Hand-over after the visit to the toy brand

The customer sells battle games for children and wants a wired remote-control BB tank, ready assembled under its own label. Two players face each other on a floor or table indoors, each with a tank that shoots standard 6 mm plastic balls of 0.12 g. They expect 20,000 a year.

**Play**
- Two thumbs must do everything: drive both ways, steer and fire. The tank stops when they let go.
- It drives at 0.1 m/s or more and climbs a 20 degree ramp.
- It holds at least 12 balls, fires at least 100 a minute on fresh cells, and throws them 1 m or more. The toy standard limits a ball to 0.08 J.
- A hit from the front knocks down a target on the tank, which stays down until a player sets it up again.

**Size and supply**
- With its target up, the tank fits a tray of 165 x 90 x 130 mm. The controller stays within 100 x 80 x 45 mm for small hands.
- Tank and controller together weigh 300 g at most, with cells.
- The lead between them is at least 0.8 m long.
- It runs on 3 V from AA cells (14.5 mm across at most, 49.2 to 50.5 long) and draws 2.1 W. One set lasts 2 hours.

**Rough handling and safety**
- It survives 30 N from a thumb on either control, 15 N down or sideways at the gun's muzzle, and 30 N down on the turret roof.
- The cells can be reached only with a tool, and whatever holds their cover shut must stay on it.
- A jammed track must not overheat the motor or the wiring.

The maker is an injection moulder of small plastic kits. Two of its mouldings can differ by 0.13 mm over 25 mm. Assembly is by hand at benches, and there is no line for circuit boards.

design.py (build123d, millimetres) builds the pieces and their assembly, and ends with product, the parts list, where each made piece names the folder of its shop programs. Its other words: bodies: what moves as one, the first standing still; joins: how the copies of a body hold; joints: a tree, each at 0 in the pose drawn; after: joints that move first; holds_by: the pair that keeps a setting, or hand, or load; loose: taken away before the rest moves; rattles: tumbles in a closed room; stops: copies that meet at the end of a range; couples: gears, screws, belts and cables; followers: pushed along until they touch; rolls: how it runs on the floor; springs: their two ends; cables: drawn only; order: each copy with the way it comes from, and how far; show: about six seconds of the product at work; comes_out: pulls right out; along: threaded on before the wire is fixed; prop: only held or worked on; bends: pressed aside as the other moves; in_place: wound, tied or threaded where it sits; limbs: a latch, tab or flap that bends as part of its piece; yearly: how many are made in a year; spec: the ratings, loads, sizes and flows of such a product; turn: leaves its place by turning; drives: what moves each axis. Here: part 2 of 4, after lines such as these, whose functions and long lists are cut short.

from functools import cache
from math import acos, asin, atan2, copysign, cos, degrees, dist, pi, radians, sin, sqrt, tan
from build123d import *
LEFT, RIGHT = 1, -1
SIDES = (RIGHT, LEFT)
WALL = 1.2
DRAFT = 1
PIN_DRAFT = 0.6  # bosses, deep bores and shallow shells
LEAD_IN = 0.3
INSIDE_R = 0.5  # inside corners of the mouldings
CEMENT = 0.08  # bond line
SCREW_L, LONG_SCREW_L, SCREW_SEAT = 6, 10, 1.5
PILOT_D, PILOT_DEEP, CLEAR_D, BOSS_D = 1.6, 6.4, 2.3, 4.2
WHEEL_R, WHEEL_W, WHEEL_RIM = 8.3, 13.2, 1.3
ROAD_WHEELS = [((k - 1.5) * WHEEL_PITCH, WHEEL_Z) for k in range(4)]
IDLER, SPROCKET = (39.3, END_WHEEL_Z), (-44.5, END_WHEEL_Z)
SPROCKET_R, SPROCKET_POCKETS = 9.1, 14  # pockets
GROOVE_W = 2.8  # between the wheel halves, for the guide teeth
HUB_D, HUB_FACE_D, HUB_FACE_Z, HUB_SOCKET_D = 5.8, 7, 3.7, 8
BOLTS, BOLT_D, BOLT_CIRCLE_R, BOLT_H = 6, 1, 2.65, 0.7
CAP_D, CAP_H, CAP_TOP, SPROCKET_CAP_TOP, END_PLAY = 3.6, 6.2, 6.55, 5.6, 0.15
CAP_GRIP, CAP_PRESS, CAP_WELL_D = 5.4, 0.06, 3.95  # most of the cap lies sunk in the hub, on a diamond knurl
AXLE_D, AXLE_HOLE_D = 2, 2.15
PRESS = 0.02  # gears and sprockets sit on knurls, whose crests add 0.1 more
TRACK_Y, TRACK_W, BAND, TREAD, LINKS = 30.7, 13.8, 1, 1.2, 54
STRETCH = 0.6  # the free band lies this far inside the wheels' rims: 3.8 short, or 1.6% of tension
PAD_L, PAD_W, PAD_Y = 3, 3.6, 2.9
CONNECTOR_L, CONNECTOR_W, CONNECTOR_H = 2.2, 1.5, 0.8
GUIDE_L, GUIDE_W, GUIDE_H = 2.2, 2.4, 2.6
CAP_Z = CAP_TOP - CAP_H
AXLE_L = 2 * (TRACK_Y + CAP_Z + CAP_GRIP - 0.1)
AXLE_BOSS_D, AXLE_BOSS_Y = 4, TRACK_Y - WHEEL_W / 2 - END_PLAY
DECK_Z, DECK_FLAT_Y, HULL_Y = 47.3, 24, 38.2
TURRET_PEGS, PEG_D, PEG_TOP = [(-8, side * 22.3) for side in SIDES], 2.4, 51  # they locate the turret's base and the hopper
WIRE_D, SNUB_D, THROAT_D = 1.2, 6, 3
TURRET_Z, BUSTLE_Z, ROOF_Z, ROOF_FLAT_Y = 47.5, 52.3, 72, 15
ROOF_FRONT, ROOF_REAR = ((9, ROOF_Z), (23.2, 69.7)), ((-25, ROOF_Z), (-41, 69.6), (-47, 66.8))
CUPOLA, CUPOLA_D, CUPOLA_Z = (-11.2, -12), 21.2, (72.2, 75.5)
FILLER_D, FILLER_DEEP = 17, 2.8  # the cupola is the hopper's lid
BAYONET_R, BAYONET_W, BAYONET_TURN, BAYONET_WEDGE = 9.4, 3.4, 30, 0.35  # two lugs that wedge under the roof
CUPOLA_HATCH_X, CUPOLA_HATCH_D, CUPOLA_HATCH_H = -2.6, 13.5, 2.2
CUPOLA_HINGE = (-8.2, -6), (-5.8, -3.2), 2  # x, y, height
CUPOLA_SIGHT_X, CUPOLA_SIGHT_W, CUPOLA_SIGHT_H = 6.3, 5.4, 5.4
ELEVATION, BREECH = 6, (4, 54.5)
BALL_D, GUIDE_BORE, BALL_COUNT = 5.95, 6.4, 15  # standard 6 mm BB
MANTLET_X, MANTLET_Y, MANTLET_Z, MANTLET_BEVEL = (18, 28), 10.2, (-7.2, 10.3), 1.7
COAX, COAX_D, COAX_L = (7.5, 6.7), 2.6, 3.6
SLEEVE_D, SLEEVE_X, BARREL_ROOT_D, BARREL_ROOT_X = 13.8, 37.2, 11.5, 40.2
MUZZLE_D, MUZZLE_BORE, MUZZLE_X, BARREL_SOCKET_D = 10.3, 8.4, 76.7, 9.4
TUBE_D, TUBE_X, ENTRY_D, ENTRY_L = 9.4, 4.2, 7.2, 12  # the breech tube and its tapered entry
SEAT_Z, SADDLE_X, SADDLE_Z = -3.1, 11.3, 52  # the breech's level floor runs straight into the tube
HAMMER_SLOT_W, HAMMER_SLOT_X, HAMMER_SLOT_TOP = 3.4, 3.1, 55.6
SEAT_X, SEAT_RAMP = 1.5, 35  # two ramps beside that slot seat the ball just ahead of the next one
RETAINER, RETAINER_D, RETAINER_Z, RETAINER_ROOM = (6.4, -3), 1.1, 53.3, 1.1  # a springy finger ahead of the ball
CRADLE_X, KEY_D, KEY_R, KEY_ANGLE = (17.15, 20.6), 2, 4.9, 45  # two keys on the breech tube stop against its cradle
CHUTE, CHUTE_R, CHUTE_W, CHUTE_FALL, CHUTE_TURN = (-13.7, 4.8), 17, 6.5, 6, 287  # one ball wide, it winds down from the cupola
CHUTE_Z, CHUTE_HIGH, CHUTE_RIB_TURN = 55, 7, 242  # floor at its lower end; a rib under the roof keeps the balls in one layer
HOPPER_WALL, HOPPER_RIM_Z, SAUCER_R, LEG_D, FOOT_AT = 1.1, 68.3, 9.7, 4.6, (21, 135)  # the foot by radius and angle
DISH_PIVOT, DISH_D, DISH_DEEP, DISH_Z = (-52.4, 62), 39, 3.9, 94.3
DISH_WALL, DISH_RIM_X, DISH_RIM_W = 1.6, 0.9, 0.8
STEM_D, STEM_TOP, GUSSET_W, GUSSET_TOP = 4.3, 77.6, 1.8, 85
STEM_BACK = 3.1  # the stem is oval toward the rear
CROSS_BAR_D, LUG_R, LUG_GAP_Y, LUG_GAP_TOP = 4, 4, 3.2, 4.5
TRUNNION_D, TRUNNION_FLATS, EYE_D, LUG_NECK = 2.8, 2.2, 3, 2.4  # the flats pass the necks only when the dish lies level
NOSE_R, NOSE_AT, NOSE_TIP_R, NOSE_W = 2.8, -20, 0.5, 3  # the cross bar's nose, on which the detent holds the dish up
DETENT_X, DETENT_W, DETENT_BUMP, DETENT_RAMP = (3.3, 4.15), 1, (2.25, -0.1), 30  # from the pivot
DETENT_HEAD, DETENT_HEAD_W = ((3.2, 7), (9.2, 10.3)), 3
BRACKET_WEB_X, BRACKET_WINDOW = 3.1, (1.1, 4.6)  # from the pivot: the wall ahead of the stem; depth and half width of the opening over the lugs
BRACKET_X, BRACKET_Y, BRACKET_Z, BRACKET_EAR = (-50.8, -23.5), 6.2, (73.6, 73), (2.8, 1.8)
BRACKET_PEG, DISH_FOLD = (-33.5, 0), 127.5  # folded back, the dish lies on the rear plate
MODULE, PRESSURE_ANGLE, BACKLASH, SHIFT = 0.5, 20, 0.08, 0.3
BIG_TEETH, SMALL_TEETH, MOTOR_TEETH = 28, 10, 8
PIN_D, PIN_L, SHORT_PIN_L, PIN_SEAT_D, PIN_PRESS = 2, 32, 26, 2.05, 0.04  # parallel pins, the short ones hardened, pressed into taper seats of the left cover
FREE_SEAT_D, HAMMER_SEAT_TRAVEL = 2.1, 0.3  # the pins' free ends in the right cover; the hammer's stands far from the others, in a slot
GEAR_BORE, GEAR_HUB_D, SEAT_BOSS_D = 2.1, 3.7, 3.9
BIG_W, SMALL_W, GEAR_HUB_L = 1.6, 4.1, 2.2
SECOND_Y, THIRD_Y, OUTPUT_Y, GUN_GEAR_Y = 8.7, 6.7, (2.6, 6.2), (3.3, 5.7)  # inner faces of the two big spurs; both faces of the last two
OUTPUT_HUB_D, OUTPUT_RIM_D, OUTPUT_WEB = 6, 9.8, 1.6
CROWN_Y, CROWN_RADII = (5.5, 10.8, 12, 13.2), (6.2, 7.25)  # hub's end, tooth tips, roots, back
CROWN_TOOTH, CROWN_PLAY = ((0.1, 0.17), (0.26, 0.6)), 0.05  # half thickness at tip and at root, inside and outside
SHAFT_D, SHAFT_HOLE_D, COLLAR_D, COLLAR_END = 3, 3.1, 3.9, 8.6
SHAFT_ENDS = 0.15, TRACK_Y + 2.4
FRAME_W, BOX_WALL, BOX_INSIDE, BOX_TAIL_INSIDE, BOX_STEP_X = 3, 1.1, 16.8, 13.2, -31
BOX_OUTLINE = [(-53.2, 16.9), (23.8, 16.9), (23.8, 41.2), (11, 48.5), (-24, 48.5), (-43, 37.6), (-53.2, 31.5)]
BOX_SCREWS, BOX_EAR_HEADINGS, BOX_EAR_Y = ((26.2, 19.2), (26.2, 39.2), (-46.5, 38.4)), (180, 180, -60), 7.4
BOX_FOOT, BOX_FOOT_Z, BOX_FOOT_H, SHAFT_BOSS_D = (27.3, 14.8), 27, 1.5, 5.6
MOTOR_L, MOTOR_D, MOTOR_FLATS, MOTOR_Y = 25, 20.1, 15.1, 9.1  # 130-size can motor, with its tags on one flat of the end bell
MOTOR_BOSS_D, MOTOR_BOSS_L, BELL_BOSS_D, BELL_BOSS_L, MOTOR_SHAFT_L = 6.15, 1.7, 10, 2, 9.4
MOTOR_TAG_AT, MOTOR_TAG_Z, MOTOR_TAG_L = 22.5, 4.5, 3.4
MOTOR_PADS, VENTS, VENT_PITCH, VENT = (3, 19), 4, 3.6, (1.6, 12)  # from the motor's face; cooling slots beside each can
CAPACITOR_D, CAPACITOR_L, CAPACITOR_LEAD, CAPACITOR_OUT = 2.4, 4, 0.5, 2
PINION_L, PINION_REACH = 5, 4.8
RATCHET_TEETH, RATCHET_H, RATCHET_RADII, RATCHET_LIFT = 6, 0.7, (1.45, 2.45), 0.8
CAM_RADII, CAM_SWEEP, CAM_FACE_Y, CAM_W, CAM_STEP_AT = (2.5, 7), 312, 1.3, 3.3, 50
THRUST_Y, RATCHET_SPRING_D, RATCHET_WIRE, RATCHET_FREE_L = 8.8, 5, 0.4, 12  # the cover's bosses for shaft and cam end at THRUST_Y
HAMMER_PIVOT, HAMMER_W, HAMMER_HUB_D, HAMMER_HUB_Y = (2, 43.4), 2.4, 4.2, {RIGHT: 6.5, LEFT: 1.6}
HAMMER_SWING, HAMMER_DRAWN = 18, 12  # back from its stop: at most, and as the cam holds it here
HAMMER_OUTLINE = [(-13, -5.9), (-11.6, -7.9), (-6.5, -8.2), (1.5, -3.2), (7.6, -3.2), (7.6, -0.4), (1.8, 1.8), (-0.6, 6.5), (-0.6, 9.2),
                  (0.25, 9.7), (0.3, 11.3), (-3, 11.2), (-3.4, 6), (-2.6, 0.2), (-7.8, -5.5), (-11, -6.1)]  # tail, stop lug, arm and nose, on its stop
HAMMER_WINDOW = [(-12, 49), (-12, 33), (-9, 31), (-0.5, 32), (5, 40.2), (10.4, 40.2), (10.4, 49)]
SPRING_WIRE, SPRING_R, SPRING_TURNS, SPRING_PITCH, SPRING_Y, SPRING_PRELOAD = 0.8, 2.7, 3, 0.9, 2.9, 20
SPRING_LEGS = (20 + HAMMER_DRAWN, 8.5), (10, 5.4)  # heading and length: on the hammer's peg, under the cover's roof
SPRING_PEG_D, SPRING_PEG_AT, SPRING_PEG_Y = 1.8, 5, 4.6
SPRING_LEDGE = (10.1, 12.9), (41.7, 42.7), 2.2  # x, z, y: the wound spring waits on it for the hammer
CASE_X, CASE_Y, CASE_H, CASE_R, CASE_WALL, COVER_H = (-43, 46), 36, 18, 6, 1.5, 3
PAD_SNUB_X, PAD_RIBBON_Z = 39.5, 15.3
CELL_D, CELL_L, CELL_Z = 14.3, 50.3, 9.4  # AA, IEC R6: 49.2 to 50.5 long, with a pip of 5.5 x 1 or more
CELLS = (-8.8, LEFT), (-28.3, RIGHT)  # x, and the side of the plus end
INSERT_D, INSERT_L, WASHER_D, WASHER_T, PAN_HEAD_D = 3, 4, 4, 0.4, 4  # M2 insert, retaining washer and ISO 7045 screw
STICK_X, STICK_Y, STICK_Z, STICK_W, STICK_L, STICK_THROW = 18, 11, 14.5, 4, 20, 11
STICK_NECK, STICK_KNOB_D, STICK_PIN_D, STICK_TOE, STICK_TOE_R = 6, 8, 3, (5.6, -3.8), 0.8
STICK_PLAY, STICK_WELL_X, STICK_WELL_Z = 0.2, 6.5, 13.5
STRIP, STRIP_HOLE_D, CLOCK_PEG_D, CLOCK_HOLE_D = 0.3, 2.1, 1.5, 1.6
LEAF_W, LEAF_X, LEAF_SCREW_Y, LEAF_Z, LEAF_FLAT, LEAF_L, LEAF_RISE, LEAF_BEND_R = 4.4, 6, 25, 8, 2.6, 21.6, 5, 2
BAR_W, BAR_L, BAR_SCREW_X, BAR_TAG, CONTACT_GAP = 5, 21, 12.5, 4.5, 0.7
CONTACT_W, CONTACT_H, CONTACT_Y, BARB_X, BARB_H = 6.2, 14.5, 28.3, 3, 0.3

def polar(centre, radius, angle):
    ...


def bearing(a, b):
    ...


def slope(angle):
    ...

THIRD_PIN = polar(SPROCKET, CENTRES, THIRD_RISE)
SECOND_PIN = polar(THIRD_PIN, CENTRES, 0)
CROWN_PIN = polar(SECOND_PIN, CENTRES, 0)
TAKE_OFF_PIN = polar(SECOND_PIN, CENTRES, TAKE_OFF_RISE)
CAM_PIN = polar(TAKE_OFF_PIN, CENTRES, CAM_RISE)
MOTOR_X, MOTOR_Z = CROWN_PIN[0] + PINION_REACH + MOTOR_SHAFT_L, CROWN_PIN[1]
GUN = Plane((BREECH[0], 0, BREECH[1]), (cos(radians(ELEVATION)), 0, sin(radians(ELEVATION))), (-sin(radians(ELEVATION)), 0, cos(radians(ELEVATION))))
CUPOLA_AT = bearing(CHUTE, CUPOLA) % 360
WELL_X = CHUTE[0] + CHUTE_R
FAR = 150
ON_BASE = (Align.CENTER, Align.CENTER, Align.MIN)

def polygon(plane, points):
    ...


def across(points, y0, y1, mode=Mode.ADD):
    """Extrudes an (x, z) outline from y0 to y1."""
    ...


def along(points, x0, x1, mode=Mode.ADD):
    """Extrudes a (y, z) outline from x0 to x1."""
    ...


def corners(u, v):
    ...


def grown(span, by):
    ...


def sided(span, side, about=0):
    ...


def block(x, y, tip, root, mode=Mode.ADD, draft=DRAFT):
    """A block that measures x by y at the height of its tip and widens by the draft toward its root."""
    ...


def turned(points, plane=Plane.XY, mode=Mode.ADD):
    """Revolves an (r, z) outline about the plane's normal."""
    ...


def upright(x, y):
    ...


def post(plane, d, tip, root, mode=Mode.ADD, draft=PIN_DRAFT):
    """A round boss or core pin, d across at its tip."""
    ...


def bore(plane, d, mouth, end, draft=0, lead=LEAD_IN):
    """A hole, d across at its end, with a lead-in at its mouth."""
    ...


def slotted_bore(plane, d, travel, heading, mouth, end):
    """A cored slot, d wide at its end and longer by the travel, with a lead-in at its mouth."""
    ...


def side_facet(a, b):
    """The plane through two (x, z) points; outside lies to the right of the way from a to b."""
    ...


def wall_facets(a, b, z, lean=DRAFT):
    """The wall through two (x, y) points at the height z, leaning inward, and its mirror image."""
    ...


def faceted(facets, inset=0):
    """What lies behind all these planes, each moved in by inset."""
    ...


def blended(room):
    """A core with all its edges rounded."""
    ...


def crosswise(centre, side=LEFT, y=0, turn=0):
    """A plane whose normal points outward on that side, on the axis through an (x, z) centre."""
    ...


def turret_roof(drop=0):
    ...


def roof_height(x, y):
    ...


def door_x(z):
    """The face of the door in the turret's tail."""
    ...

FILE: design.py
def make_cupola():
    """The filler lid, which locks with a turn to the right; z = 0 is the face that sits on the roof."""
    high, spigot = CUPOLA_Z[1] - CUPOLA_Z[0], FILLER_D / 2 - 0.2
    with BuildPart() as lid:
        turned([(0, high), (CUPOLA_D / 2 - 0.3, high), (CUPOLA_D / 2 - 0.05, high - 0.3), (CUPOLA_D / 2, 0), (spigot, 0), (spigot, LEAD_IN - FILLER_DEEP),
                (spigot - LEAD_IN, -FILLER_DEEP), (spigot - WALL, -FILLER_DEEP), (spigot - WALL - 0.1, high - WALL), (0, high - WALL)])
        fillet(lid.edges().filter_by(GeomType.CIRCLE).filter_by_position(Axis.Z, high - WALL - 0.01, high - WALL + 0.01), INSIDE_R)
        turned([(spigot + 0.1, 0), (spigot + 0.15, high - WALL), (CUPOLA_D / 2 - WALL, high - WALL), (CUPOLA_D / 2 - WALL + 0.1, 0)], mode=Mode.SUBTRACT)
        # bayonet lugs, each with a wedge that tightens under the roof; the skirt is solid above them
        half, grip = BAYONET_W / 2, ROOF_Z - WALL - CUPOLA_Z[0] + 0.04
        with BuildPart():
            for way in (-1, 1):
                along([(-way * half, -FILLER_DEEP), (way * half, -FILLER_DEEP), (way * half, grip), (-way * half, grip - BAYONET_WEDGE)], *sided((spigot - WALL / 2, FAR), way))
                along(corners((-half - 0.5, half + 0.5), (0, high - WALL / 2)), *sided((spigot - WALL / 2, FAR), way))
            turned([(0, -FILLER_DEEP), (BAYONET_R - LEAD_IN, -FILLER_DEEP), (BAYONET_R, LEAD_IN - FILLER_DEEP), (BAYONET_R, -1), (CUPOLA_D / 2 - WALL / 2, -0.5), (CUPOLA_D / 2 - WALL / 2, high), (0, high)], mode=Mode.INTERSECT)
        r, top = CUPOLA_HATCH_D / 2, high + CUPOLA_HATCH_H
        turned([(0, high - 0.5), (r + 0.05, high - 0.5), (r, top - 0.4), (r - 0.4, top), (r - 1.6, top), (r - 1.8, top - 0.3), (0, top)], upright(CUPOLA_HATCH_X, 0))
        block(*CUPOLA_HINGE[:2], high + CUPOLA_HINGE[2], high - 0.5)
        sight = grown((CUPOLA_SIGHT_X,) * 2, CUPOLA_SIGHT_W / 2), grown((0, 0), CUPOLA_SIGHT_W / 2)
        block(*sight, high + CUPOLA_SIGHT_H, high - 0.5)
        post(upright(CUPOLA_HATCH_X / 2, 0), CUPOLA_HATCH_D - 4, top - WALL - 0.3, 0, Mode.SUBTRACT)
        block((sight[0][0] + WALL, spigot - WALL - 0.5), grown(sight[1], -WALL), high + CUPOLA_SIGHT_H - WALL, 0, Mode.SUBTRACT)
    return lid.part


@cache
def breech_tube(gap=0):
    """The outside of the tube that leads from the breech well to the mantlet."""
    with BuildPart() as tube:
        post(Plane.YZ, TUBE_D + 2 * gap, TUBE_X - gap, MANTLET_X[1] - WALL / 2)
    return tube.part


def mantlet_body(inset=0):
    (x0, x1), (z0, z1) = MANTLET_X, MANTLET_Z
    lean = (x1 - x0) * slope(DRAFT)
    section = [(x0, z0 - lean), (x1, z0), (x1, z1 - MANTLET_BEVEL), (x1 - MANTLET_BEVEL, z1), (x0, z1 + lean)]
    cheeks = [Plane((x0, side * MANTLET_Y, 0), z_dir=(slope(PIN_DRAFT), side, slope(PIN_DRAFT))) for side in SIDES]
    return faceted([Plane((x0 - 2 * inset, 0, 0), z_dir=(-1, 0, 0)), *(side_facet(a, b) for a, b in zip(section, section[1:])), *cheeks], inset)


def make_mantlet():
    face, spigot = MANTLET_X[1], BARREL_SOCKET_D / 2 - CEMENT
    with BuildPart() as mantlet:
        add(mantlet_body())
        add(blended(mantlet_body(WALL)), mode=Mode.SUBTRACT)
        add(breech_tube())
        turned([(0, face - 0.5), (spigot, face - 0.5), (spigot, face), (spigot - 0.1, SLEEVE_X - LEAD_IN), (spigot - 0.1 - LEAD_IN, SLEEVE_X), (0, SLEEVE_X)], Plane.YZ)
        post(Plane((0, *COAX), z_dir=(1, 0, 0)), COAX_D, face + COAX_L, face - 0.5, draft=DRAFT)
        stop = GUN.to_local_coords(Vector(CRADLE_X[1] + 0.05, 0, BREECH[1] - KEY_D / 2)).X
        for side in SIDES:
            post(Plane((0, *polar((0, 0), KEY_R, side * KEY_ANGLE - 90)), z_dir=(1, 0, 0)), KEY_D, stop, face - WALL / 2)
        # the entry gathers the ball at 2 degrees; from the throat the bore widens toward the barrel
        throat, r = TUBE_X + ENTRY_L, GUIDE_BORE / 2
        turned([(0, TUBE_X), (ENTRY_D / 2, TUBE_X), (r, throat), (r + (SLEEVE_X - throat) * slope(PIN_DRAFT), SLEEVE_X), (0, SLEEVE_X)], Plane.YZ, Mode.SUBTRACT)
    return mantlet.part


def make_barrel():
    """z = 0 is the end that sits on the mantlet."""
    sleeve, root, muzzle = (x - MANTLET_X[1] for x in (SLEEVE_X, BARREL_ROOT_X, MUZZLE_X))
    with BuildPart() as barrel:
        turned([(BARREL_SOCKET_D / 2 + LEAD_IN, 0), (SLEEVE_D / 2 + 0.1, 0), (SLEEVE_D / 2 - 0.05, sleeve), (BARREL_ROOT_D / 2, root), (MUZZLE_D / 2, muzzle - 0.2),
                (MUZZLE_D / 2 - 0.2, muzzle), (MUZZLE_BORE / 2, muzzle), (BARREL_SOCKET_D / 2, LEAD_IN)])
    return barrel.part


def chute_floor(angle):
    """The height of the chute's floor, so many degrees before its lower end."""
    return CHUTE_Z + radians(angle) * CHUTE_R * slope(CHUTE_FALL)


def chute_run(section, turn, lift, length):
    """An (r, z) section led down the chute's last turn degrees and, twice as steeply, straight on by length; it is cut off at lift above the floor."""
    (x, y), wide = CHUTE, CHUTE_W
    with BuildPart(mode=Mode.PRIVATE) as run:
        revolve(polygon(Plane.XZ.offset(-y).shift_origin((x, y, 0)), section), Axis((x, y, 0), (0, 0, 1)), turn)
        rise = chute_floor(turn + 5) - CHUTE_Z
        way = Helix(chute_floor(360) - CHUTE_Z, rise, CHUTE_R, (x, y, CHUTE_Z), mode=Mode.PRIVATE)
        below = polygon(Plane.XZ.offset(-y), corners((WELL_X - wide, WELL_X + wide), (DECK_Z - rise - 1, CHUTE_Z + lift)))
        sweep(below, way, is_frenet=True, mode=Mode.SUBTRACT)
        with BuildPart():
            across([(x + r, z) for r, z in section], y - length, y)
            split(bisect_by=Plane((0, y, CHUTE_Z + lift), z_dir=(0, -slope(2 * CHUTE_FALL), 1)), keep=Keep.TOP)
    return run.part


def chute_section(wall, top):
    """The chute's (r, z) section with this much wall on each side; it widens upward by the draft."""
    half = lambda z: CHUTE_W / 2 + wall + (z - CHUTE_Z) * slope(PIN_DRAFT)
    return [(CHUTE_R + way * half(z), z) for way, z in ((-1, DECK_Z), (1, DECK_Z), (1, top), (-1, top))]


def chute_rib():
    half = lambda z: 0.45 + (z - CHUTE_Z - CHUTE_HIGH) * slope(PIN_DRAFT)
    section = [(CHUTE_R + way * half(z), z) for way, z in ((-1, CHUTE_Z), (1, CHUTE_Z), (1, ROOF_Z), (-1, ROOF_Z))]
    return chute_run(section, CHUTE_RIB_TURN, CHUTE_HIGH, CHUTE[1] + 0.5) & turret_roof(WALL / 2)


@cache
def hopper_body(wall=0):
    """The room for the balls; with a wall, the hopper's outside."""
    apex, lean = chute_floor(CUPOLA_AT) + 0.1, lambda z: (z - CHUTE_Z) * slope(PIN_DRAFT)
    with BuildPart() as body:
        add(chute_run(chute_section(wall, HOPPER_RIM_Z), CHUTE_TURN + degrees(wall / CHUTE_R), -wall, CHUTE[1] - CHUTE_W / 2 + 1))
        turned([(0, apex - 1.1 * wall), (SAUCER_R + wall, HOPPER_RIM_Z - 0.6 * wall - 0.1), (SAUCER_R + wall, HOPPER_RIM_Z), (0, HOPPER_RIM_Z)], upright(*CUPOLA))
        with BuildPart():
            half = CHUTE_W / 2 + wall + lean(DECK_Z)
            block((WELL_X - half, BREECH[0] + TUBE_X + wall), (-half, half), DECK_Z, HOPPER_RIM_Z, draft=PIN_DRAFT)
            split(bisect_by=GUN.offset(SEAT_Z - wall), keep=Keep.TOP)
            if not wall:
                across([(SEAT_X + 0.1, DECK_Z), (SEAT_X, BREECH[1]), polar((SEAT_X, BREECH[1]), CHUTE_W, 90 + SEAT_RAMP), (WELL_X - CHUTE_W, DECK_Z)], -CHUTE_W, CHUTE_W, Mode.SUBTRACT)
    return body.part


@cache
def hopper_openings():
    """What is open in the breech: upward, the way of the tube into its saddle; downward, the hammer's slot and the room round the retainer."""
    x, y = RETAINER
    mouth, around = GUN.from_local_coords((TUBE_X - CEMENT, 0, TUBE_D / 2)).X, RETAINER_D / 2 + RETAINER_ROOM
    with BuildPart() as upward:
        post(Plane(GUN.origin, z_dir=GUN.x_dir), TUBE_D + 2 * CEMENT, 0, TUBE_X, draft=0)
        add(faceted([Plane((mouth, 0, 0), z_dir=(-1, 0, 0)), -GUN.offset(SEAT_Z)]), mode=Mode.INTERSECT)
        add(GUN.location * breech_tube(CEMENT))
        block((WELL_X + CHUTE_W / 2, SADDLE_X + 1), grown((0, 0), TUBE_D / 2 + 0.1), SADDLE_Z, ROOF_Z, draft=PIN_DRAFT)
    with BuildPart() as downward:
        block((WELL_X - CHUTE_W, HAMMER_SLOT_X), grown((0, 0), HAMMER_SLOT_W / 2), HAMMER_SLOT_TOP, DECK_Z, draft=PIN_DRAFT)
        block((x - around - 0.1, mouth + WALL), (y - CHUTE_W / 2, y + around - 0.1), HOPPER_RIM_Z - WALL, DECK_Z, draft=PIN_DRAFT)
    return upward.part, downward.part


def make_hopper():
    """Saucer under the cupola, single-file chute and breech. The balls enter the breech from the left, so none lies on the one that is struck."""
    floor, (x, y) = DECK_Z + WALL, RETAINER
    with BuildPart() as hopper:
        add(hopper_body(HOPPER_WALL))
        with BuildPart():
            block((BREECH[0] + TUBE_X - 1.5, SADDLE_X), grown((0, 0), TUBE_D / 2), floor, SADDLE_Z, draft=PIN_DRAFT)
            split(bisect_by=GUN.offset(-TUBE_D / 2 - WALL), keep=Keep.TOP)
        # two legs stand on the turret's base round the deck's pegs, with a third foot behind
        right, left = TURRET_PEGS
        foot = polar(CHUTE, *FOOT_AT)
        post(upright(*right), LEG_D, floor, HOPPER_RIM_Z)
        post(upright(*left), LEG_D, floor, chute_floor(bearing(CHUTE, left)))
        post(upright(*foot), 2, floor, HOPPER_RIM_Z)
        add(hopper_body(), mode=Mode.SUBTRACT)
        for room in hopper_openings():
            add(room, mode=Mode.SUBTRACT)
        post(upright(*right), PEG_D + 2 * CEMENT, PEG_TOP, HOPPER_RIM_Z, Mode.SUBTRACT)
        bore(upright(*right), PEG_D + 2 * CEMENT, floor, PEG_TOP)
        bore(upright(*left), PEG_D + CEMENT, floor, chute_floor(bearing(CHUTE, left)) - 1.5, PIN_DRAFT)
        # the retainer hangs from a bridge; a struck ball brushes it aside with 0.2 N
        block((x - RETAINER_ROOM - 0.4, x + 1), (-CHUTE_W / 2 - HOPPER_WALL, y + 1), HOPPER_RIM_Z - WALL, HOPPER_RIM_Z, draft=0)
        post(upright(x, y), RETAINER_D, RETAINER_Z, HOPPER_RIM_Z - WALL)
    return hopper.part


def make_dish_bracket():
    (x0, x1), (px, pz) = BRACKET_X, DISH_PIVOT
    with BuildPart() as bracket:
        across([(x0, pz - LUG_R), (x1, pz - LUG_R), (x1, BRACKET_Z[1]), (x0 + 0.2, BRACKET_Z[0]), (x0, pz)], -FAR / 10, FAR / 10)
        for side in SIDES:
            across([(x0 + 0.2, BRACKET_Z[0] - 0.3), (x0 + 0.2 + BRACKET_EAR[0], BRACKET_Z[0] - 0.3), (x0 + 1, BRACKET_Z[0] + BRACKET_EAR[1]), (x0 + 0.25, BRACKET_Z[0] + BRACKET_EAR[1])], *sided((BRACKET_Y - 1.5, FAR / 10), side))
        post(crosswise(DISH_PIVOT), 2 * LUG_R, FAR / 10, -FAR / 10, draft=0)
        add(faceted([*wall_facets((1, BRACKET_Y), (0, BRACKET_Y), pz), *wall_facets((1, BRACKET_Y), (0, BRACKET_Y), pz, -DRAFT)]), mode=Mode.INTERSECT)
        add(bracket_room(), mode=Mode.SUBTRACT)
        # keyhole eyes, open at the top
        post(crosswise(DISH_PIVOT), EYE_D, FAR, -FAR, Mode.SUBTRACT, draft=0)
        across([(px - LUG_NECK / 2, pz), (px + LUG_NECK / 2, pz), (px + LUG_NECK / 2, pz + 1), (x0, pz + 2.6), (x0, pz + LUG_R + 1), (px - LUG_R + 0.5, pz + LUG_R + 1), (px - LUG_NECK / 2, pz + 1)], -FAR, FAR, Mode.SUBTRACT)
        # the stem stops in this groove
        post(upright(px, 0), STEM_D - 0.15, pz, STEM_TOP, Mode.SUBTRACT)
        post(upright(*BRACKET_PEG), PEG_D, roof_height(*BRACKET_PEG) - WALL, BRACKET_Z[1] - 0.3, draft=0)
    return bracket.part


@cache
def bracket_room():
    """What the bracket straddles: the turret's tail, the gap between its lugs, and the hollow under its beam with the detent's seat."""
    (px, pz), (head_x, head_z) = DISH_PIVOT, DETENT_HEAD
    low, inside = pz - LUG_R - 1, grown((0, 0), BRACKET_WINDOW[1])
    with BuildPart() as room:
        across([(door_x(TURRET_Z), TURRET_Z), (FAR / 2, TURRET_Z), (FAR / 2, ROOF_Z), *ROOF_REAR, (door_x(ROOF_REAR[-1][1]), ROOF_REAR[-1][1] - 0.2)], -FAR / 2, FAR / 2)
        block((px + BRACKET_WEB_X + 0.1, BRACKET_PEG[0] - 4), inside, pz + head_z[1] - 0.5, low, draft=PIN_DRAFT)
        block(grown(sided(head_x, 1, px), CEMENT), grown((0, 0), DETENT_HEAD_W / 2 + CEMENT), pz + head_z[1], low, draft=PIN_DRAFT)
        block((px + BRACKET_WINDOW[0], px + head_x[1]), inside, pz + LUG_GAP_TOP, low, draft=PIN_DRAFT)
        block((px - LUG_R - 1, px + head_x[1]), (-LUG_GAP_Y, LUG_GAP_Y), pz + LUG_GAP_TOP, low)
    return room.part


def stem_section(z, r, back):
    with BuildSketch(Plane.XY.offset(z)) as section:
        Ellipse(back, r)
        split(bisect_by=Plane.YZ, keep=Keep.BOTTOM)
        Circle(r)
    return section.sketch


def make_dish():
    """The origin is the middle of the pivot; the bowl opens toward +x."""
    centre, r = DISH_Z - DISH_PIVOT[1], DISH_D / 2
    with BuildPart() as dish:
        with BuildSketch(Plane.XZ):
            with BuildLine():
                front, back = DISH_RIM_X - DISH_DEEP, DISH_RIM_X - DISH_DEEP - DISH_WALL
                TangentArc((front, centre), (DISH_RIM_X, centre + r - DISH_RIM_W), tangent=(0, 1))
                TangentArc((back, centre), (DISH_RIM_X - WALL, centre + r), tangent=(0, 1))
                Polyline((DISH_RIM_X, centre + r - DISH_RIM_W), (DISH_RIM_X, centre + r), (DISH_RIM_X - WALL, centre + r))
                Line((front, centre), (back, centre))
            make_face()
        revolve(axis=Axis((0, 0, centre), (1, 0, 0)))
        stem, top, gusset = STEM_D / 2, STEM_TOP - DISH_PIVOT[1], GUSSET_TOP - DISH_PIVOT[1]
        with BuildPart() as mast:
            loft([stem_section(0, stem - 0.3, stem - 0.25), stem_section(LUG_GAP_TOP, stem, STEM_BACK)], ruled=True)
            extrude(stem_section(LUG_GAP_TOP, stem, STEM_BACK), top - LUG_GAP_TOP)
            fillet(mast.faces().sort_by(Axis.Z)[-1].edges(), 1.3)
        across([(stem - 0.6, top - 1), (front + 1, gusset), (front + 0.4, gusset), (-0.6, top - 1)], -GUSSET_W / 2, GUSSET_W / 2)
        bar, pin, end = LUG_GAP_Y - END_PLAY, TRUNNION_D / 2, BRACKET_Y - 0.2
        half = [(0, end), (pin - LEAD_IN, end), (pin, end - LEAD_IN), (pin, bar), (CROSS_BAR_D / 2, bar)]
        turned([*half, *((x, -y) for x, y in half[::-1])], Plane.XZ)
        with BuildSketch(Plane.XZ):
            Circle(CROSS_BAR_D / 2 - 0.5)
            with Locations(polar((0, 0), NOSE_R - NOSE_TIP_R, NOSE_AT)):
                Circle(NOSE_TIP_R)
            make_hull()
        extrude(amount=NOSE_W / 2, both=True)
        for side in SIDES:
            for way in (-1, 1):
                across(corners((-pin, pin), sided((TRUNNION_FLATS / 2, TRUNNION_D), way)), *sided((bar, BRACKET_Y), side), Mode.SUBTRACT)
    return dish.part


def make_detent():
    """A finger whose bump lies over the dish's nose: 0.8 N mm, or 0.2 mJ of a ball's 0.4, bends it by 0.55 and lets the dish fall freely. The origin is the pivot."""
    (x0, x1), (x, z), (head_x, head_z) = DETENT_X, DETENT_BUMP, DETENT_HEAD
    ramp = (x0 - x) / slope(DETENT_RAMP)
    with BuildPart() as detent:
        extrude(polygon(Plane.XY, corners(head_x, head_z)), DETENT_HEAD_W / 2, both=True)
        extrude(polygon(Plane.XY, [(x1, head_z[0]), (x0, head_z[0]), (x0, z + 0.3 + ramp), (x, z + 0.3), (x, z), (x0, z - ramp), (x1, z - ramp)]), DETENT_W / 2, both=True)
    return detent.part


# Running gear. A wheel's z = 0 is the middle of its track, and +z points outward.

def wheel_dish(r, way):
    """Rim and web of one wheel half: way is 1 for the outer half, -1 for the inner."""
    back, face, web = GROOVE_W / 2, WHEEL_W / 2, GROOVE_W / 2 + WALL
    section = [(0, back), (r - LEAD_IN, back), (r, back + LEAD_IN), (r - 0.05, face - 0.5), (r - 0.3, face - 0.25), (r - 0.7, face - 0.25), (r - 0.8, face), (r - WHEEL_RIM, face),
               (r - WHEEL_RIM - 0.15, web + 0.5), (r - WHEEL_RIM - 1.2, web + 0.5), (r - WHEEL_RIM - 1.4, web), (0, web)]
    turned([(x, way * z) for x, z in section])


def hub_face():
    turned([(0, GROOVE_W / 2), (HUB_FACE_D / 2, GROOVE_W / 2), (HUB_FACE_D / 2, HUB_FACE_Z - 0.2), (HUB_FACE_D / 2 - 0.2, HUB_FACE_Z), (0, HUB_FACE_Z)])
    for k in range(BOLTS):
        post(upright(*polar((0, 0), BOLT_CIRCLE_R, k * 360 / BOLTS)), BOLT_D, HUB_FACE_Z + BOLT_H, HUB_FACE_Z - 0.1, draft=5)


def make_wheel_outer():
    with BuildPart() as wheel:
        wheel_dish(WHEEL_R, 1)
        hub_face()
        turned([(0, GROOVE_W / 2), (HUB_D / 2, GROOVE_W / 2), (HUB_D / 2, LEAD_IN - GROOVE_W / 2), (HUB_D / 2 - LEAD_IN, -GROOVE_W / 2), (0, -GROOVE_W / 2)])
        bore(Plane.XY, AXLE_HOLE_D, -GROOVE_W / 2, WHEEL_W)
        post(Plane.XY, CAP_WELL_D, CAP_Z - END_PLAY, HUB_FACE_Z, Mode.SUBTRACT)
    return wheel.part

def make_wheel_inner():
    with BuildPart() as wheel:
        wheel_dish(WHEEL_R, -1)
        post(Plane.XY, AXLE_BOSS_D + 0.2, -WHEEL_W / 2, -GROOVE_W / 2)
        post(Plane.XY, HUB_SOCKET_D, GROOVE_W / 2, -GROOVE_W / 2)
        bore(Plane.XY, HUB_D + 2 * CEMENT, GROOVE_W / 2, -GROOVE_W / 2)
        bore(Plane.XY, AXLE_HOLE_D, -WHEEL_W / 2, 0)
    return wheel.part


def cap_dome(base, top):
    r, shoulder = CAP_D / 2, top - 0.9
    turned([(0, base), (r + (shoulder - base) * slope(PIN_DRAFT), base), (r, shoulder), (r - 0.5, top - 0.25), (CAP_D / 5, top), (0, top)])


def make_hub_cap():
    with BuildPart() as cap:
        cap_dome(0, CAP_H)
        bore(Plane.XY, AXLE_D - CAP_PRESS, 0, CAP_GRIP)
    return cap.part


def make_sprocket_outer():
    hub, pocket = SHAFT_D + 2 * WALL, SPROCKET_R - GUIDE_H - 0.3
    with BuildPart() as sprocket:
        wheel_dish(SPROCKET_R, 1)
        hub_face()
        cap_dome(HUB_FACE_Z - 0.8, SPROCKET_CAP_TOP)
        with BuildSketch(Plane.XY.offset(-GROOVE_W / 2)):
            Circle(SPROCKET_R - LEAD_IN - 0.02)
            Circle(pocket - WALL, mode=Mode.SUBTRACT)
            with PolarLocations(pocket, SPROCKET_POCKETS):
                Polygon((0, -0.75), (GUIDE_H + 0.2, -1.6), (GUIDE_H + 0.2, 1.6), (0, 0.75), align=None, mode=Mode.SUBTRACT)
        extrude(amount=GROOVE_W + 0.1)
        post(Plane.XY, hub, -WHEEL_W / 2, GROOVE_W / 2 + 0.1)
        bore(Plane.XY, SHAFT_D - PRESS, -WHEEL_W / 2, SHAFT_ENDS[1] - TRACK_Y)
    return sprocket.part


def make_sprocket_inner():
    with BuildPart() as flange:
        wheel_dish(SPROCKET_R, -1)
        bore(Plane.XY, SHAFT_D + 2 * WALL + 0.2, -GROOVE_W / 2, -WHEEL_W)
    return flange.part


def track_loop(out):
    """The way round the wheels, out from their rims, starting where the top run meets the sprocket."""
    wheels = [(SPROCKET, SPROCKET_R + out), (ROAD_WHEELS[0], WHEEL_R + out), (ROAD_WHEELS[-1], WHEEL_R + out), (IDLER, WHEEL_R + out)]
    runs = [(a, b, bearing(a[0], b[0]) - degrees(acos((a[1] - b[1]) / dist(a[0], b[0])))) for a, b in zip(wheels, wheels[1:] + wheels[:1])]
    with BuildLine(mode=Mode.PRIVATE) as loop:
        for (_, _, on), (a, b, off) in zip(runs[-1:] + runs, runs):
            CenterArc(*a, on, (off - on) % 360)
            Line(polar(*a, off), polar(*b, off))
    return Wire(list(loop.edges())), runs[-1][2]


def track_band(inner, outer):
    return Face(track_loop(outer)[0], [track_loop(inner)[0]])


def link_places(start):
    """A place on the band's middle line for each link: x along the track, y inward."""
    line, _ = track_loop(BAND / 2)
    first = line.param_at_point(polar(SPROCKET, SPROCKET_R + BAND / 2, track_loop(0)[1]))
    spots = [(first + (k + start) / LINKS) % 1 for k in range(LINKS)]
    return [Location(line @ u, degrees(atan2((line % u).Y, (line % u).X))) for u in spots]


def make_track():
    """Its x and y are the tank's x and z."""
    with BuildPart() as track:
        extrude(track_band(-STRETCH, BAND), TRACK_W / 2, dir=(0, 0, 1), both=True)
        rows = [(0, PAD_L, TREAD, PAD_W, (-PAD_Y, PAD_Y)), (0.5, CONNECTOR_L, CONNECTOR_H, CONNECTOR_W, ((CONNECTOR_W - TRACK_W) / 2, 0, (TRACK_W - CONNECTOR_W) / 2))]
        for start, length, high, wide, places in rows:
            with BuildSketch(mode=Mode.PRIVATE) as blocks:
                with Locations(*link_places(start)):
                    Polygon((-length / 2 - 0.2, 0), (-length / 2 + 0.2, -2), (length / 2 - 0.2, -2), (length / 2 + 0.2, 0), align=None)
                add(track_band(0, BAND + high), mode=Mode.INTERSECT)
            extrude([Pos(0, 0, z - wide / 2) * face for z in places for face in blocks.faces()], wide, dir=(0, 0, 1))
        with BuildSketch(Plane.XY.offset(-GUIDE_W / 2)):
            with Locations(*link_places(0)):
                Polygon((-GUIDE_L / 2 - 0.15, 0), (GUIDE_L / 2 + 0.15, 0), (GUIDE_L / 4, BAND / 2 + GUIDE_H), (-GUIDE_L / 4, BAND / 2 + GUIDE_H), align=None)
        extrude(amount=GUIDE_W)
    return track.part


def rod(d, length, lead):
    with BuildPart() as piece:
        Cylinder(d / 2, length, align=ON_BASE)
        chamfer(piece.edges().filter_by(GeomType.CIRCLE), lead)
    return piece.part


def make_axle():
    """Diamond-knurled at both ends, so that a hub cap holds about 90 N."""
    return rod(AXLE_D, AXLE_L, LEAD_IN)


# Gearbox. A gear's z is the distance from the middle of the tank, unless it serves in several places.

def spur(teeth, shift, z0, z1):
    """Full-depth involute teeth with round roots, from z0 to z1, with one tooth on +x."""
    pitch_r = MODULE * teeth / 2
    base, root, tip = pitch_r * cos(radians(PRESSURE_ANGLE)), pitch_r + MODULE * (shift - 1.25), pitch_r + MODULE * (shift + 1)
    involute = lambda r: degrees(sqrt(max(r * r / base / base - 1, 0)) - acos(min(base / r, 1)))
    thick = MODULE * (pi / 2 + 2 * shift * slope(PRESSURE_ANGLE)) - BACKLASH / 2
    half = lambda r: degrees(thick / 2 / pitch_r) + involute(pitch_r) - involute(r)
    radii = (base, (base + tip) / 2, tip)
    with BuildSketch(Plane.XY.offset(z0)) as outline:
        with BuildLine():
            for k in range(teeth):
                at = lambda r, way, k=k: polar((0, 0), r, k * 360 / teeth + way * half(r))
                for way in (-1, 1):
                    ThreePointArc(*(at(r, way) for r in radii))
                Line(at(tip, -1), at(tip, 1))
                ThreePointArc(at(base, 1), polar((0, 0), root, (k + 0.5) * 360 / teeth), at(base, -1, k + 1))
        make_face()
    extrude(outline.sketch, z1 - z0, dir=(0, 0, 1))


def gear_bore(end, gate_end):
    """A running bore with a lead-in at both ends; the smaller leaves room for the gate."""
    bore(Plane.XY, GEAR_BORE, end, gate_end)
    bore(Plane.XY, GEAR_BORE, gate_end, end, lead=LEAD_IN / 2)


def make_pinion():
    with BuildPart() as pinion:
        spur(MOTOR_TEETH, SHIFT, 0, PINION_L)
        post(Plane.XY, PIN_D - PRESS, PINION_L, 0, Mode.SUBTRACT, draft=0)
        turned([(0, 0), (PIN_D / 2 + 0.15, 0), (0, PIN_D / 2 + 0.15)], mode=Mode.SUBTRACT)
    return pinion.part


def make_crown_gear():
    """Its long hub keeps it from tipping out of the motor's pinion."""
    end, tips, roots, back = CROWN_Y
    with BuildPart() as crown:
        turned([(0, roots), (CROWN_RADII[1], roots), (CROWN_RADII[1], back), (GEAR_HUB_D / 2, back), (GEAR_HUB_D / 2, back + LEAD_IN), (0, back + LEAD_IN)])
        spur(SMALL_TEETH, SHIFT, SECOND_Y, roots)
        post(Plane.XY, GEAR_HUB_D, end, SECOND_Y)
        with BuildPart(mode=Mode.PRIVATE) as tooth:
            sections = zip(CROWN_RADII, *CROWN_TOOTH)
            loft([polygon(Plane.YZ.offset(r - 0.03), [(-root, roots + 0.05), (root, roots + 0.05), (tip, tips), (-tip, tips)]) for r, tip, root in sections], ruled=True)
        with PolarLocations(0, BIG_TEETH, 180 / BIG_TEETH):
            add(tooth.part)
        gear_bore(end, back + LEAD_IN)
    return crown.part


def make_compound_gear():
    """z = 0 is the big wheel's inner face; the pinion points inward."""
    with BuildPart() as gear:
        spur(BIG_TEETH, -SHIFT, 0, BIG_W)
        spur(SMALL_TEETH, SHIFT, -SMALL_W, 0)
        post(Plane.XY, GEAR_HUB_D, BIG_W + GEAR_HUB_L, BIG_W)
        gear_bore(-SMALL_W, BIG_W + GEAR_HUB_L)
    return gear.part


def make_output_gear():
    hub_end = FRAME_W / 2 + END_PLAY
    with BuildPart() as gear:
        spur(BIG_TEETH, -SHIFT, *OUTPUT_Y)
        post(Plane.XY, OUTPUT_HUB_D, hub_end, OUTPUT_Y[0])
        web = OUTPUT_Y[1] - OUTPUT_WEB
        turned([(OUTPUT_HUB_D / 2 + 0.05, OUTPUT_Y[0] - 0.1), (OUTPUT_HUB_D / 2 + 0.1, web), (OUTPUT_RIM_D / 2, web), (OUTPUT_RIM_D / 2 + 0.05, OUTPUT_Y[0] - 0.1)], mode=Mode.SUBTRACT)
        bore(Plane.XY, SHAFT_D - PRESS, OUTPUT_Y[1], hub_end)
    return gear.part


def shaft_profile():
    r, (z0, z1) = SHAFT_D / 2, SHAFT_ENDS
    return [(0, z0), (r - LEAD_IN, z0), (r, z0 + LEAD_IN), (r, OUTPUT_Y[1]), (COLLAR_D / 2 - 0.2, OUTPUT_Y[1]), (COLLAR_D / 2, OUTPUT_Y[1] + 0.2), (COLLAR_D / 2, COLLAR_END - 0.05),
            (COLLAR_D / 2 - 0.05, COLLAR_END), (r, COLLAR_END), (r, z1 - LEAD_IN), (r - LEAD_IN, z1), (0, z1)]


def make_output_shaft():
    """Knurled where the output gear and the sprocket sit."""
    with BuildPart() as shaft:
        turned(shaft_profile())
    return shaft.part


def saw_teeth(root, way):
    """The one-way face clutch: ramps that rise from the face at z = root, along way."""
    step, (inner, outer) = 360 / RATCHET_TEETH, RATCHET_RADII
    with BuildPart() as teeth:
        for k in range(RATCHET_TEETH):
            ends = [(k * step - way * (angle + 0.5), high) for angle, high in ((0, RATCHET_H - 0.05), (0.8 * step, 0.03))]
            loft([polygon(Plane(Plane.XZ.origin, (*polar((0, 0), 1, angle), 0), (*polar((0, 0), 1, angle - 90), 0)), corners((inner, outer), (root - way * 0.2, root + way * high))) for angle, high in ends], ruled=True)
    return teeth.part


def make_gun_gear():
    with BuildPart() as gear:
        spur(BIG_TEETH, -SHIFT, *GUN_GEAR_Y)
        post(Plane.XY, GEAR_HUB_D, COLLAR_END, GUN_GEAR_Y[1])
        add(saw_teeth(GUN_GEAR_Y[0], -1))
        gear_bore(GUN_GEAR_Y[0], COLLAR_END)
    return gear.part


def make_cam():
    """A snail whose step lies on +x; +z points to the right of the tank, toward the gun gear."""
    (low, high), face, undercut = CAM_RADII, GUN_GEAR_Y[0] - RATCHET_H, 6
    snail = [polar((0, 0), low + (high - low) * k / 12, CAM_SWEEP * (k / 12 - 1)) for k in range(13)]
    with BuildPart() as cam:
        with BuildSketch(Plane.XY.offset(-CAM_FACE_Y)):
            with BuildLine():
                Spline(*snail)
                Line(snail[-1], polar((0, 0), low, -undercut))
                CenterArc((0, 0), low, -undercut, 360 - CAM_SWEEP + undercut)
            make_face()
        extrude(amount=CAM_W, dir=(0, 0, 1))
        post(Plane.XY, 2 * low - 0.04, face, 0, draft=0)
        post(Plane.XY, GEAR_HUB_D, RATCHET_LIFT - THRUST_Y, -CAM_FACE_Y)
        add(saw_teeth(face, 1))
        gear_bore(face, RATCHET_LIFT - THRUST_Y)
    return cam.part


def coil(d, wire, length):
    """The room that a fitted coil spring takes"""
    with BuildPart() as spring:
        Cylinder(d / 2, length, align=ON_BASE)
        Hole(d / 2 - wire)
    return spring.part


def make_ratchet_spring():
    """Presses with 2 N, twice what the hammer's side load holds the cam by."""
    return coil(RATCHET_SPRING_D, RATCHET_WIRE, THRUST_Y - CAM_FACE_Y)


def spring_leg(k, length, turn=0):
    """An (x, z) point on a leg of the hammer spring, from the pivot: leg 0 presses the hammer, leg 1 the cover."""
    heading = SPRING_LEGS[k][0] + turn
    return polar(polar((0, 0), SPRING_R, heading + (-90, 90)[k]), length, heading)


def make_hammer():
    """The origin is the pivot; +z points to the right of the tank. On its stop the nose stands 1.2 inside the ball's place."""
    peg = polar(spring_leg(0, SPRING_PEG_AT, -HAMMER_DRAWN), (SPRING_WIRE + SPRING_PEG_D) / 2, SPRING_LEGS[0][0] - HAMMER_DRAWN - 90)
    r, right, left = SPRING_PEG_D / 2, HAMMER_HUB_Y[RIGHT], -HAMMER_HUB_Y[LEFT]
    with BuildPart() as hammer:
        extrude(polygon(Plane.XY, HAMMER_OUTLINE), HAMMER_W / 2, both=True)
        for end in (right, left):
            post(Plane.XY, HAMMER_HUB_D, end, 0)
        # the peg's cone lifts the spring's leg off its ledge
        turned([(0, 0), (r, 0), (r, 1.2 - SPRING_PEG_Y), (r / 3, -SPRING_PEG_Y), (0, -SPRING_PEG_Y)], upright(*peg))
        gear_bore(left, right)
    return hammer.part


def spring_wrap():
    return 360 * SPRING_TURNS + 180 + SPRING_LEGS[0][0] - SPRING_LEGS[1][0]


def make_hammer_spring():
    """A torsion spring round z, which points to the left of the tank."""
    with BuildPart() as spring:
        with BuildLine() as wire:
            turns = Helix(SPRING_PITCH, SPRING_PITCH * spring_wrap() / 360, SPRING_R)
            Line(turns @ 0 - (turns % 0) * SPRING_LEGS[0][1], turns @ 0)
            Line(turns @ 1, turns @ 1 + (turns % 1) * SPRING_LEGS[1][1])
        for edge in wire.edges():
            add(Solid.sweep(Face(Wire.make_circle(SPRING_WIRE / 2, Plane(edge @ 0, z_dir=edge % 0))), edge, is_frenet=True))
    return spring.part


def box_outline(z, inset=0):
    with BuildSketch(Plane.XY.offset(z)) as outline:
        Polygon(*BOX_OUTLINE, align=None)
        fillet(outline.vertices().sort_by_distance((*BOX_OUTLINE[0], 0))[0], 8)
        fillet([v for v in outline.vertices() if v.Y > MOTOR_Z or v.X > 0], 2)
        if inset:
            offset(amount=-inset)
    return outline.sketch


def box_ears(z0, z1):
    """Screw ears outside the gearbox's wall, from the joint face z0."""
    for centre, inward in zip(BOX_SCREWS, BOX_EAR_HEADINGS):
        with BuildSketch(Plane.XY.offset(z0)) as ear:
            with Locations(polar(centre, 1.5, inward)):
                SlotCenterToCenter(3, BOSS_D + 0.1, rotation=inward)
        extrude(ear.sketch, z1 - z0, taper=PIN_DRAFT)


def make_gearbox_frame():
    """The middle plate; its x and y are the tank's x and z, and +z points to the right."""
    half = FRAME_W / 2
    with BuildPart() as frame:
        extrude(box_outline(-half), FRAME_W)
        box_ears(-half, half)
        with BuildSketch():
            Polygon(*HAMMER_WINDOW, align=None)
            with Locations(CAM_PIN):
                Circle(CAM_RADII[1] + 0.35)
        extrude(amount=half, both=True, mode=Mode.SUBTRACT)
        # thinned to a web, but for the rim and two pads for the motors
        with BuildSketch(mode=Mode.PRIVATE) as web:
            add(box_outline(0, 1.5))
            with Locations(CAM_PIN):
                Circle(CAM_RADII[1] + 1.9, mode=Mode.SUBTRACT)
            with Locations((CAM_PIN[0] - 2, MOTOR_Z)):
                Rectangle(BOX_OUTLINE[3][0] - CAM_PIN[0] + 4, FAR, align=Align.MIN, mode=Mode.SUBTRACT)
            with Locations(*((MOTOR_X + x, MOTOR_Z) for x in MOTOR_PADS)):
                Rectangle(2, FAR, mode=Mode.SUBTRACT)
        for side in SIDES:
            extrude(Pos(0, 0, side * WALL / 2) * web.sketch, half, dir=(0, 0, side), mode=Mode.SUBTRACT)
        reach = {SPROCKET: (half, half), THIRD_PIN: (THIRD_Y - SMALL_W - END_PLAY,) * 2, SECOND_PIN: (SECOND_Y - SMALL_W - END_PLAY,) * 2,
                 CROWN_PIN: (CROWN_Y[0] - END_PLAY,) * 2, TAKE_OFF_PIN: (half, THIRD_Y - SMALL_W - END_PLAY)}
        for centre, (left, right) in reach.items():
            d, hole = (SHAFT_BOSS_D, SHAFT_HOLE_D) if centre == SPROCKET else (SEAT_BOSS_D, PIN_SEAT_D)
            post(upright(*centre), d, -left, 0)
            post(upright(*centre), d, right, 0)
            for end in (-left, right):
                bore(upright(*centre), hole, end, 0, PIN_DRAFT)
        for centre in BOX_SCREWS:
            bore(upright(*centre), CLEAR_D, half, -half)
    return frame.part


@cache
def cover_body(inset=0):
    """A gearbox cover as one solid; with an inset, the room inside it."""
    joint = FRAME_W / 2
    with BuildPart() as body:
        extrude(box_outline(joint, inset), BOX_INSIDE + BOX_WALL - inset - joint, taper=PIN_DRAFT)
        block((-FAR / 2, BOX_STEP_X + inset), (0, FAR / 2), BOX_TAIL_INSIDE + BOX_WALL - inset, BOX_INSIDE + 2, Mode.SUBTRACT)
    return body.part


@cache
def motor_notches():
    """Seats for the motor's two bosses, both open toward the frame."""
    with BuildPart() as notches:
        for x, d in ((MOTOR_X - 2, MOTOR_BOSS_D), (MOTOR_X + MOTOR_L - 0.2, BELL_BOSS_D)):
            with BuildSketch(Plane.YZ.offset(x)):
                with Locations((MOTOR_Z, MOTOR_Y)):
                    Circle(d / 2 + 0.08)
                    Trapezoid(d + 0.16 + 2 * MOTOR_Y * slope(DRAFT), MOTOR_Y, 90 - DRAFT, align=(Align.CENTER, Align.MAX))
            extrude(amount=BELL_BOSS_L + 0.5)
    return notches.part


def gearbox_cover(side):
    """Its x and y are the tank's x and z; z is the distance from the middle of the tank. The left one holds the pins and the screws."""
    joint, hub_end, roof = FRAME_W / 2, BIG_W + GEAR_HUB_L + END_PLAY, BOX_INSIDE + BOX_WALL / 2
    ear_y, ear_hole, seat = (BOX_EAR_Y, PILOT_D - 0.05, PIN_D - PIN_PRESS) if side == LEFT else (joint + SCREW_SEAT, CLEAR_D, FREE_SEAT_D)
    with BuildPart() as cover:
        add(cover_body())
        box_ears(joint, ear_y)
        add(cover_body(BOX_WALL), mode=Mode.SUBTRACT)
        for centre in BOX_SCREWS:
            bore(upright(*centre), ear_hole, joint, ear_y, PIN_DRAFT)
        # this rib steadies the hammer's boss, and on the left keeps the spring in its place on it
        x, y = HAMMER_PIVOT
        block(grown((x, x), 0.5), (y + HAMMER_HUB_D / 3, BOX_OUTLINE[3][1] - 0.8), HAMMER_HUB_Y[RIGHT] + END_PLAY, roof, draft=PIN_DRAFT)
        if side == LEFT:
            (x0, x1), (y0, y1), tip = SPRING_LEDGE
            extrude(polygon(Plane.XY.offset(roof), [(x0, y0 - 0.15), (x1 + 0.3, y0 - 0.15), (x1 + 0.3, y1 + 3.8), (x1 - 1, y1 + 3.8), (x1 - 1, y1 + 0.15), (x0, y1 + 0.15)]), tip - roof, taper=PIN_DRAFT)
        # pin seats
        seats = ((THIRD_PIN, THIRD_Y + hub_end, SEAT_BOSS_D), (SECOND_PIN, SECOND_Y + hub_end, SEAT_BOSS_D), (CROWN_PIN, CROWN_Y[-1] + LEAD_IN + CROWN_PLAY, SEAT_BOSS_D),
                 (TAKE_OFF_PIN, THIRD_Y + hub_end, SEAT_BOSS_D), (CAM_PIN, THRUST_Y, RATCHET_SPRING_D + 0.2), (HAMMER_PIVOT, HAMMER_HUB_Y[side] + END_PLAY, HAMMER_HUB_D))
        for centre, face, d in seats:
            end = (SHORT_PIN_L if centre in (THIRD_PIN, HAMMER_PIVOT) else PIN_L) / 2 + END_PLAY
            post(upright(*centre), d, face, BOX_TAIL_INSIDE + BOX_WALL / 2 if centre == THIRD_PIN else roof)
            if side == RIGHT and centre == HAMMER_PIVOT:
                # the slot points along the row of gear pins; cam and spring load its flank
                slotted_bore(upright(*centre), seat, HAMMER_SEAT_TRAVEL, bearing(THIRD_PIN, centre), face, end)
            else:
                bore(upright(*centre), seat, face, end, PIN_DRAFT)
        # bearing of the output shaft
        post(upright(*SPROCKET), SHAFT_BOSS_D, THRUST_Y, BOX_TAIL_INSIDE + BOX_WALL / 2)
        post(upright(*SPROCKET), SHAFT_BOSS_D, AXLE_BOSS_Y, BOX_TAIL_INSIDE + BOX_WALL / 2)
        post(upright(*SPROCKET), SHAFT_HOLE_D, AXLE_BOSS_Y, THRUST_Y, Mode.SUBTRACT)
        # slotted foot
        x, z = BOX_FOOT
        with BuildSketch(Plane.XZ.offset(-BOX_FOOT_Z)):
            Polygon(*corners((BOX_OUTLINE[1][0] - 0.7, x + 2.5), (z - 2.5, z + 2.5)), align=None)
            with Locations((x, z + 2)):
                SlotCenterToCenter(4, CLEAR_D, rotation=90, mode=Mode.SUBTRACT)
        extrude(amount=BOX_FOOT_H, dir=(0, 1, 0))
        # the motor hangs by its two bosses in a rib and in the front wall
        block((MOTOR_X - 1.3, MOTOR_X - 0.3), (BOX_OUTLINE[0][1] + 0.7, MOTOR_Z + 6), joint + 3, roof, draft=PIN_DRAFT)
        add(motor_notches(), mode=Mode.SUBTRACT)
        # cooling slots, and a window for the motor's tags
        with Locations((MOTOR_X + sum(MOTOR_PADS) / 2 - 1, MOTOR_Z, roof)):
            with GridLocations(VENT_PITCH, 0, VENTS, 1):
                Box(*VENT, 2 * BOX_WALL, mode=Mode.SUBTRACT)
        with Locations((MOTOR_X + MOTOR_TAG_AT, MOTOR_Z, roof)):
            Box(CAPACITOR_D + 1.6, VENT[1], 2 * BOX_WALL, mode=Mode.SUBTRACT)
    return cover.part


def make_right_cover():
    return gearbox_cover(RIGHT)


def make_left_cover():
    with BuildPart() as cover:
        add(gearbox_cover(LEFT))
        mirror(about=Plane.XY, mode=Mode.REPLACE)
    return cover.part


# Hand controller

def case_outline(z, inset=0):
    with BuildSketch(Plane.XY.offset(z)) as outline:
        with Locations((sum(CASE_X) / 2, 0)):
            RectangleRounded(CASE_X[1] - CASE_X[0] - 2 * inset, 2 * (CASE_Y - inset), CASE_R - inset)
    return outline.sketch


LEAF_TIP_Z = LEAF_Z + STRIP + LEAF_L * sin(radians(LEAF_RISE))  # the minus bar's underside
PLUS_BAR_Z = LEAF_TIP_Z - 2 * STRIP - CONTACT_GAP
LEAF_SCREWS = [(STICK_X + way * LEAF_X, side * LEAF_SCREW_Y) for side in SIDES for way in (-1, 1)]
BAR_SCREWS = (STICK_X - BAR_SCREW_X, 0, PLUS_BAR_Z), (STICK_X + BAR_SCREW_X, 0, LEAF_TIP_Z)
CELLS_X = [x for x, _ in CELLS]
CELL_SPRING_L = 2 * CONTACT_Y - CELL_L
INSERT_Z, PAD_SLOT_Z = CASE_H - WASHER_T - 0.2, PAD_RIBBON_Z - 2 * WIRE_D - 0.1
CRADLES = [grown((side * STICK_Y + way * (STICK_W / 2 + STICK_PLAY + CASE_WALL / 2 + 0.1),) * 2, 0.6) for side in SIDES for way in (-1, 1)]


def trunnion_slot(z, way):
    """Cuts the seat for both sticks' trunnions, open upward (way 1) or downward."""
    with BuildSketch(Plane.XZ) as slot:
        with Locations((STICK_X, z + way)):
            SlotCenterToCenter(2, STICK_PIN_D + STICK_PLAY, rotation=90)
    extrude(slot.sketch, STICK_Y + STICK_W + 1, both=True, mode=Mode.SUBTRACT)
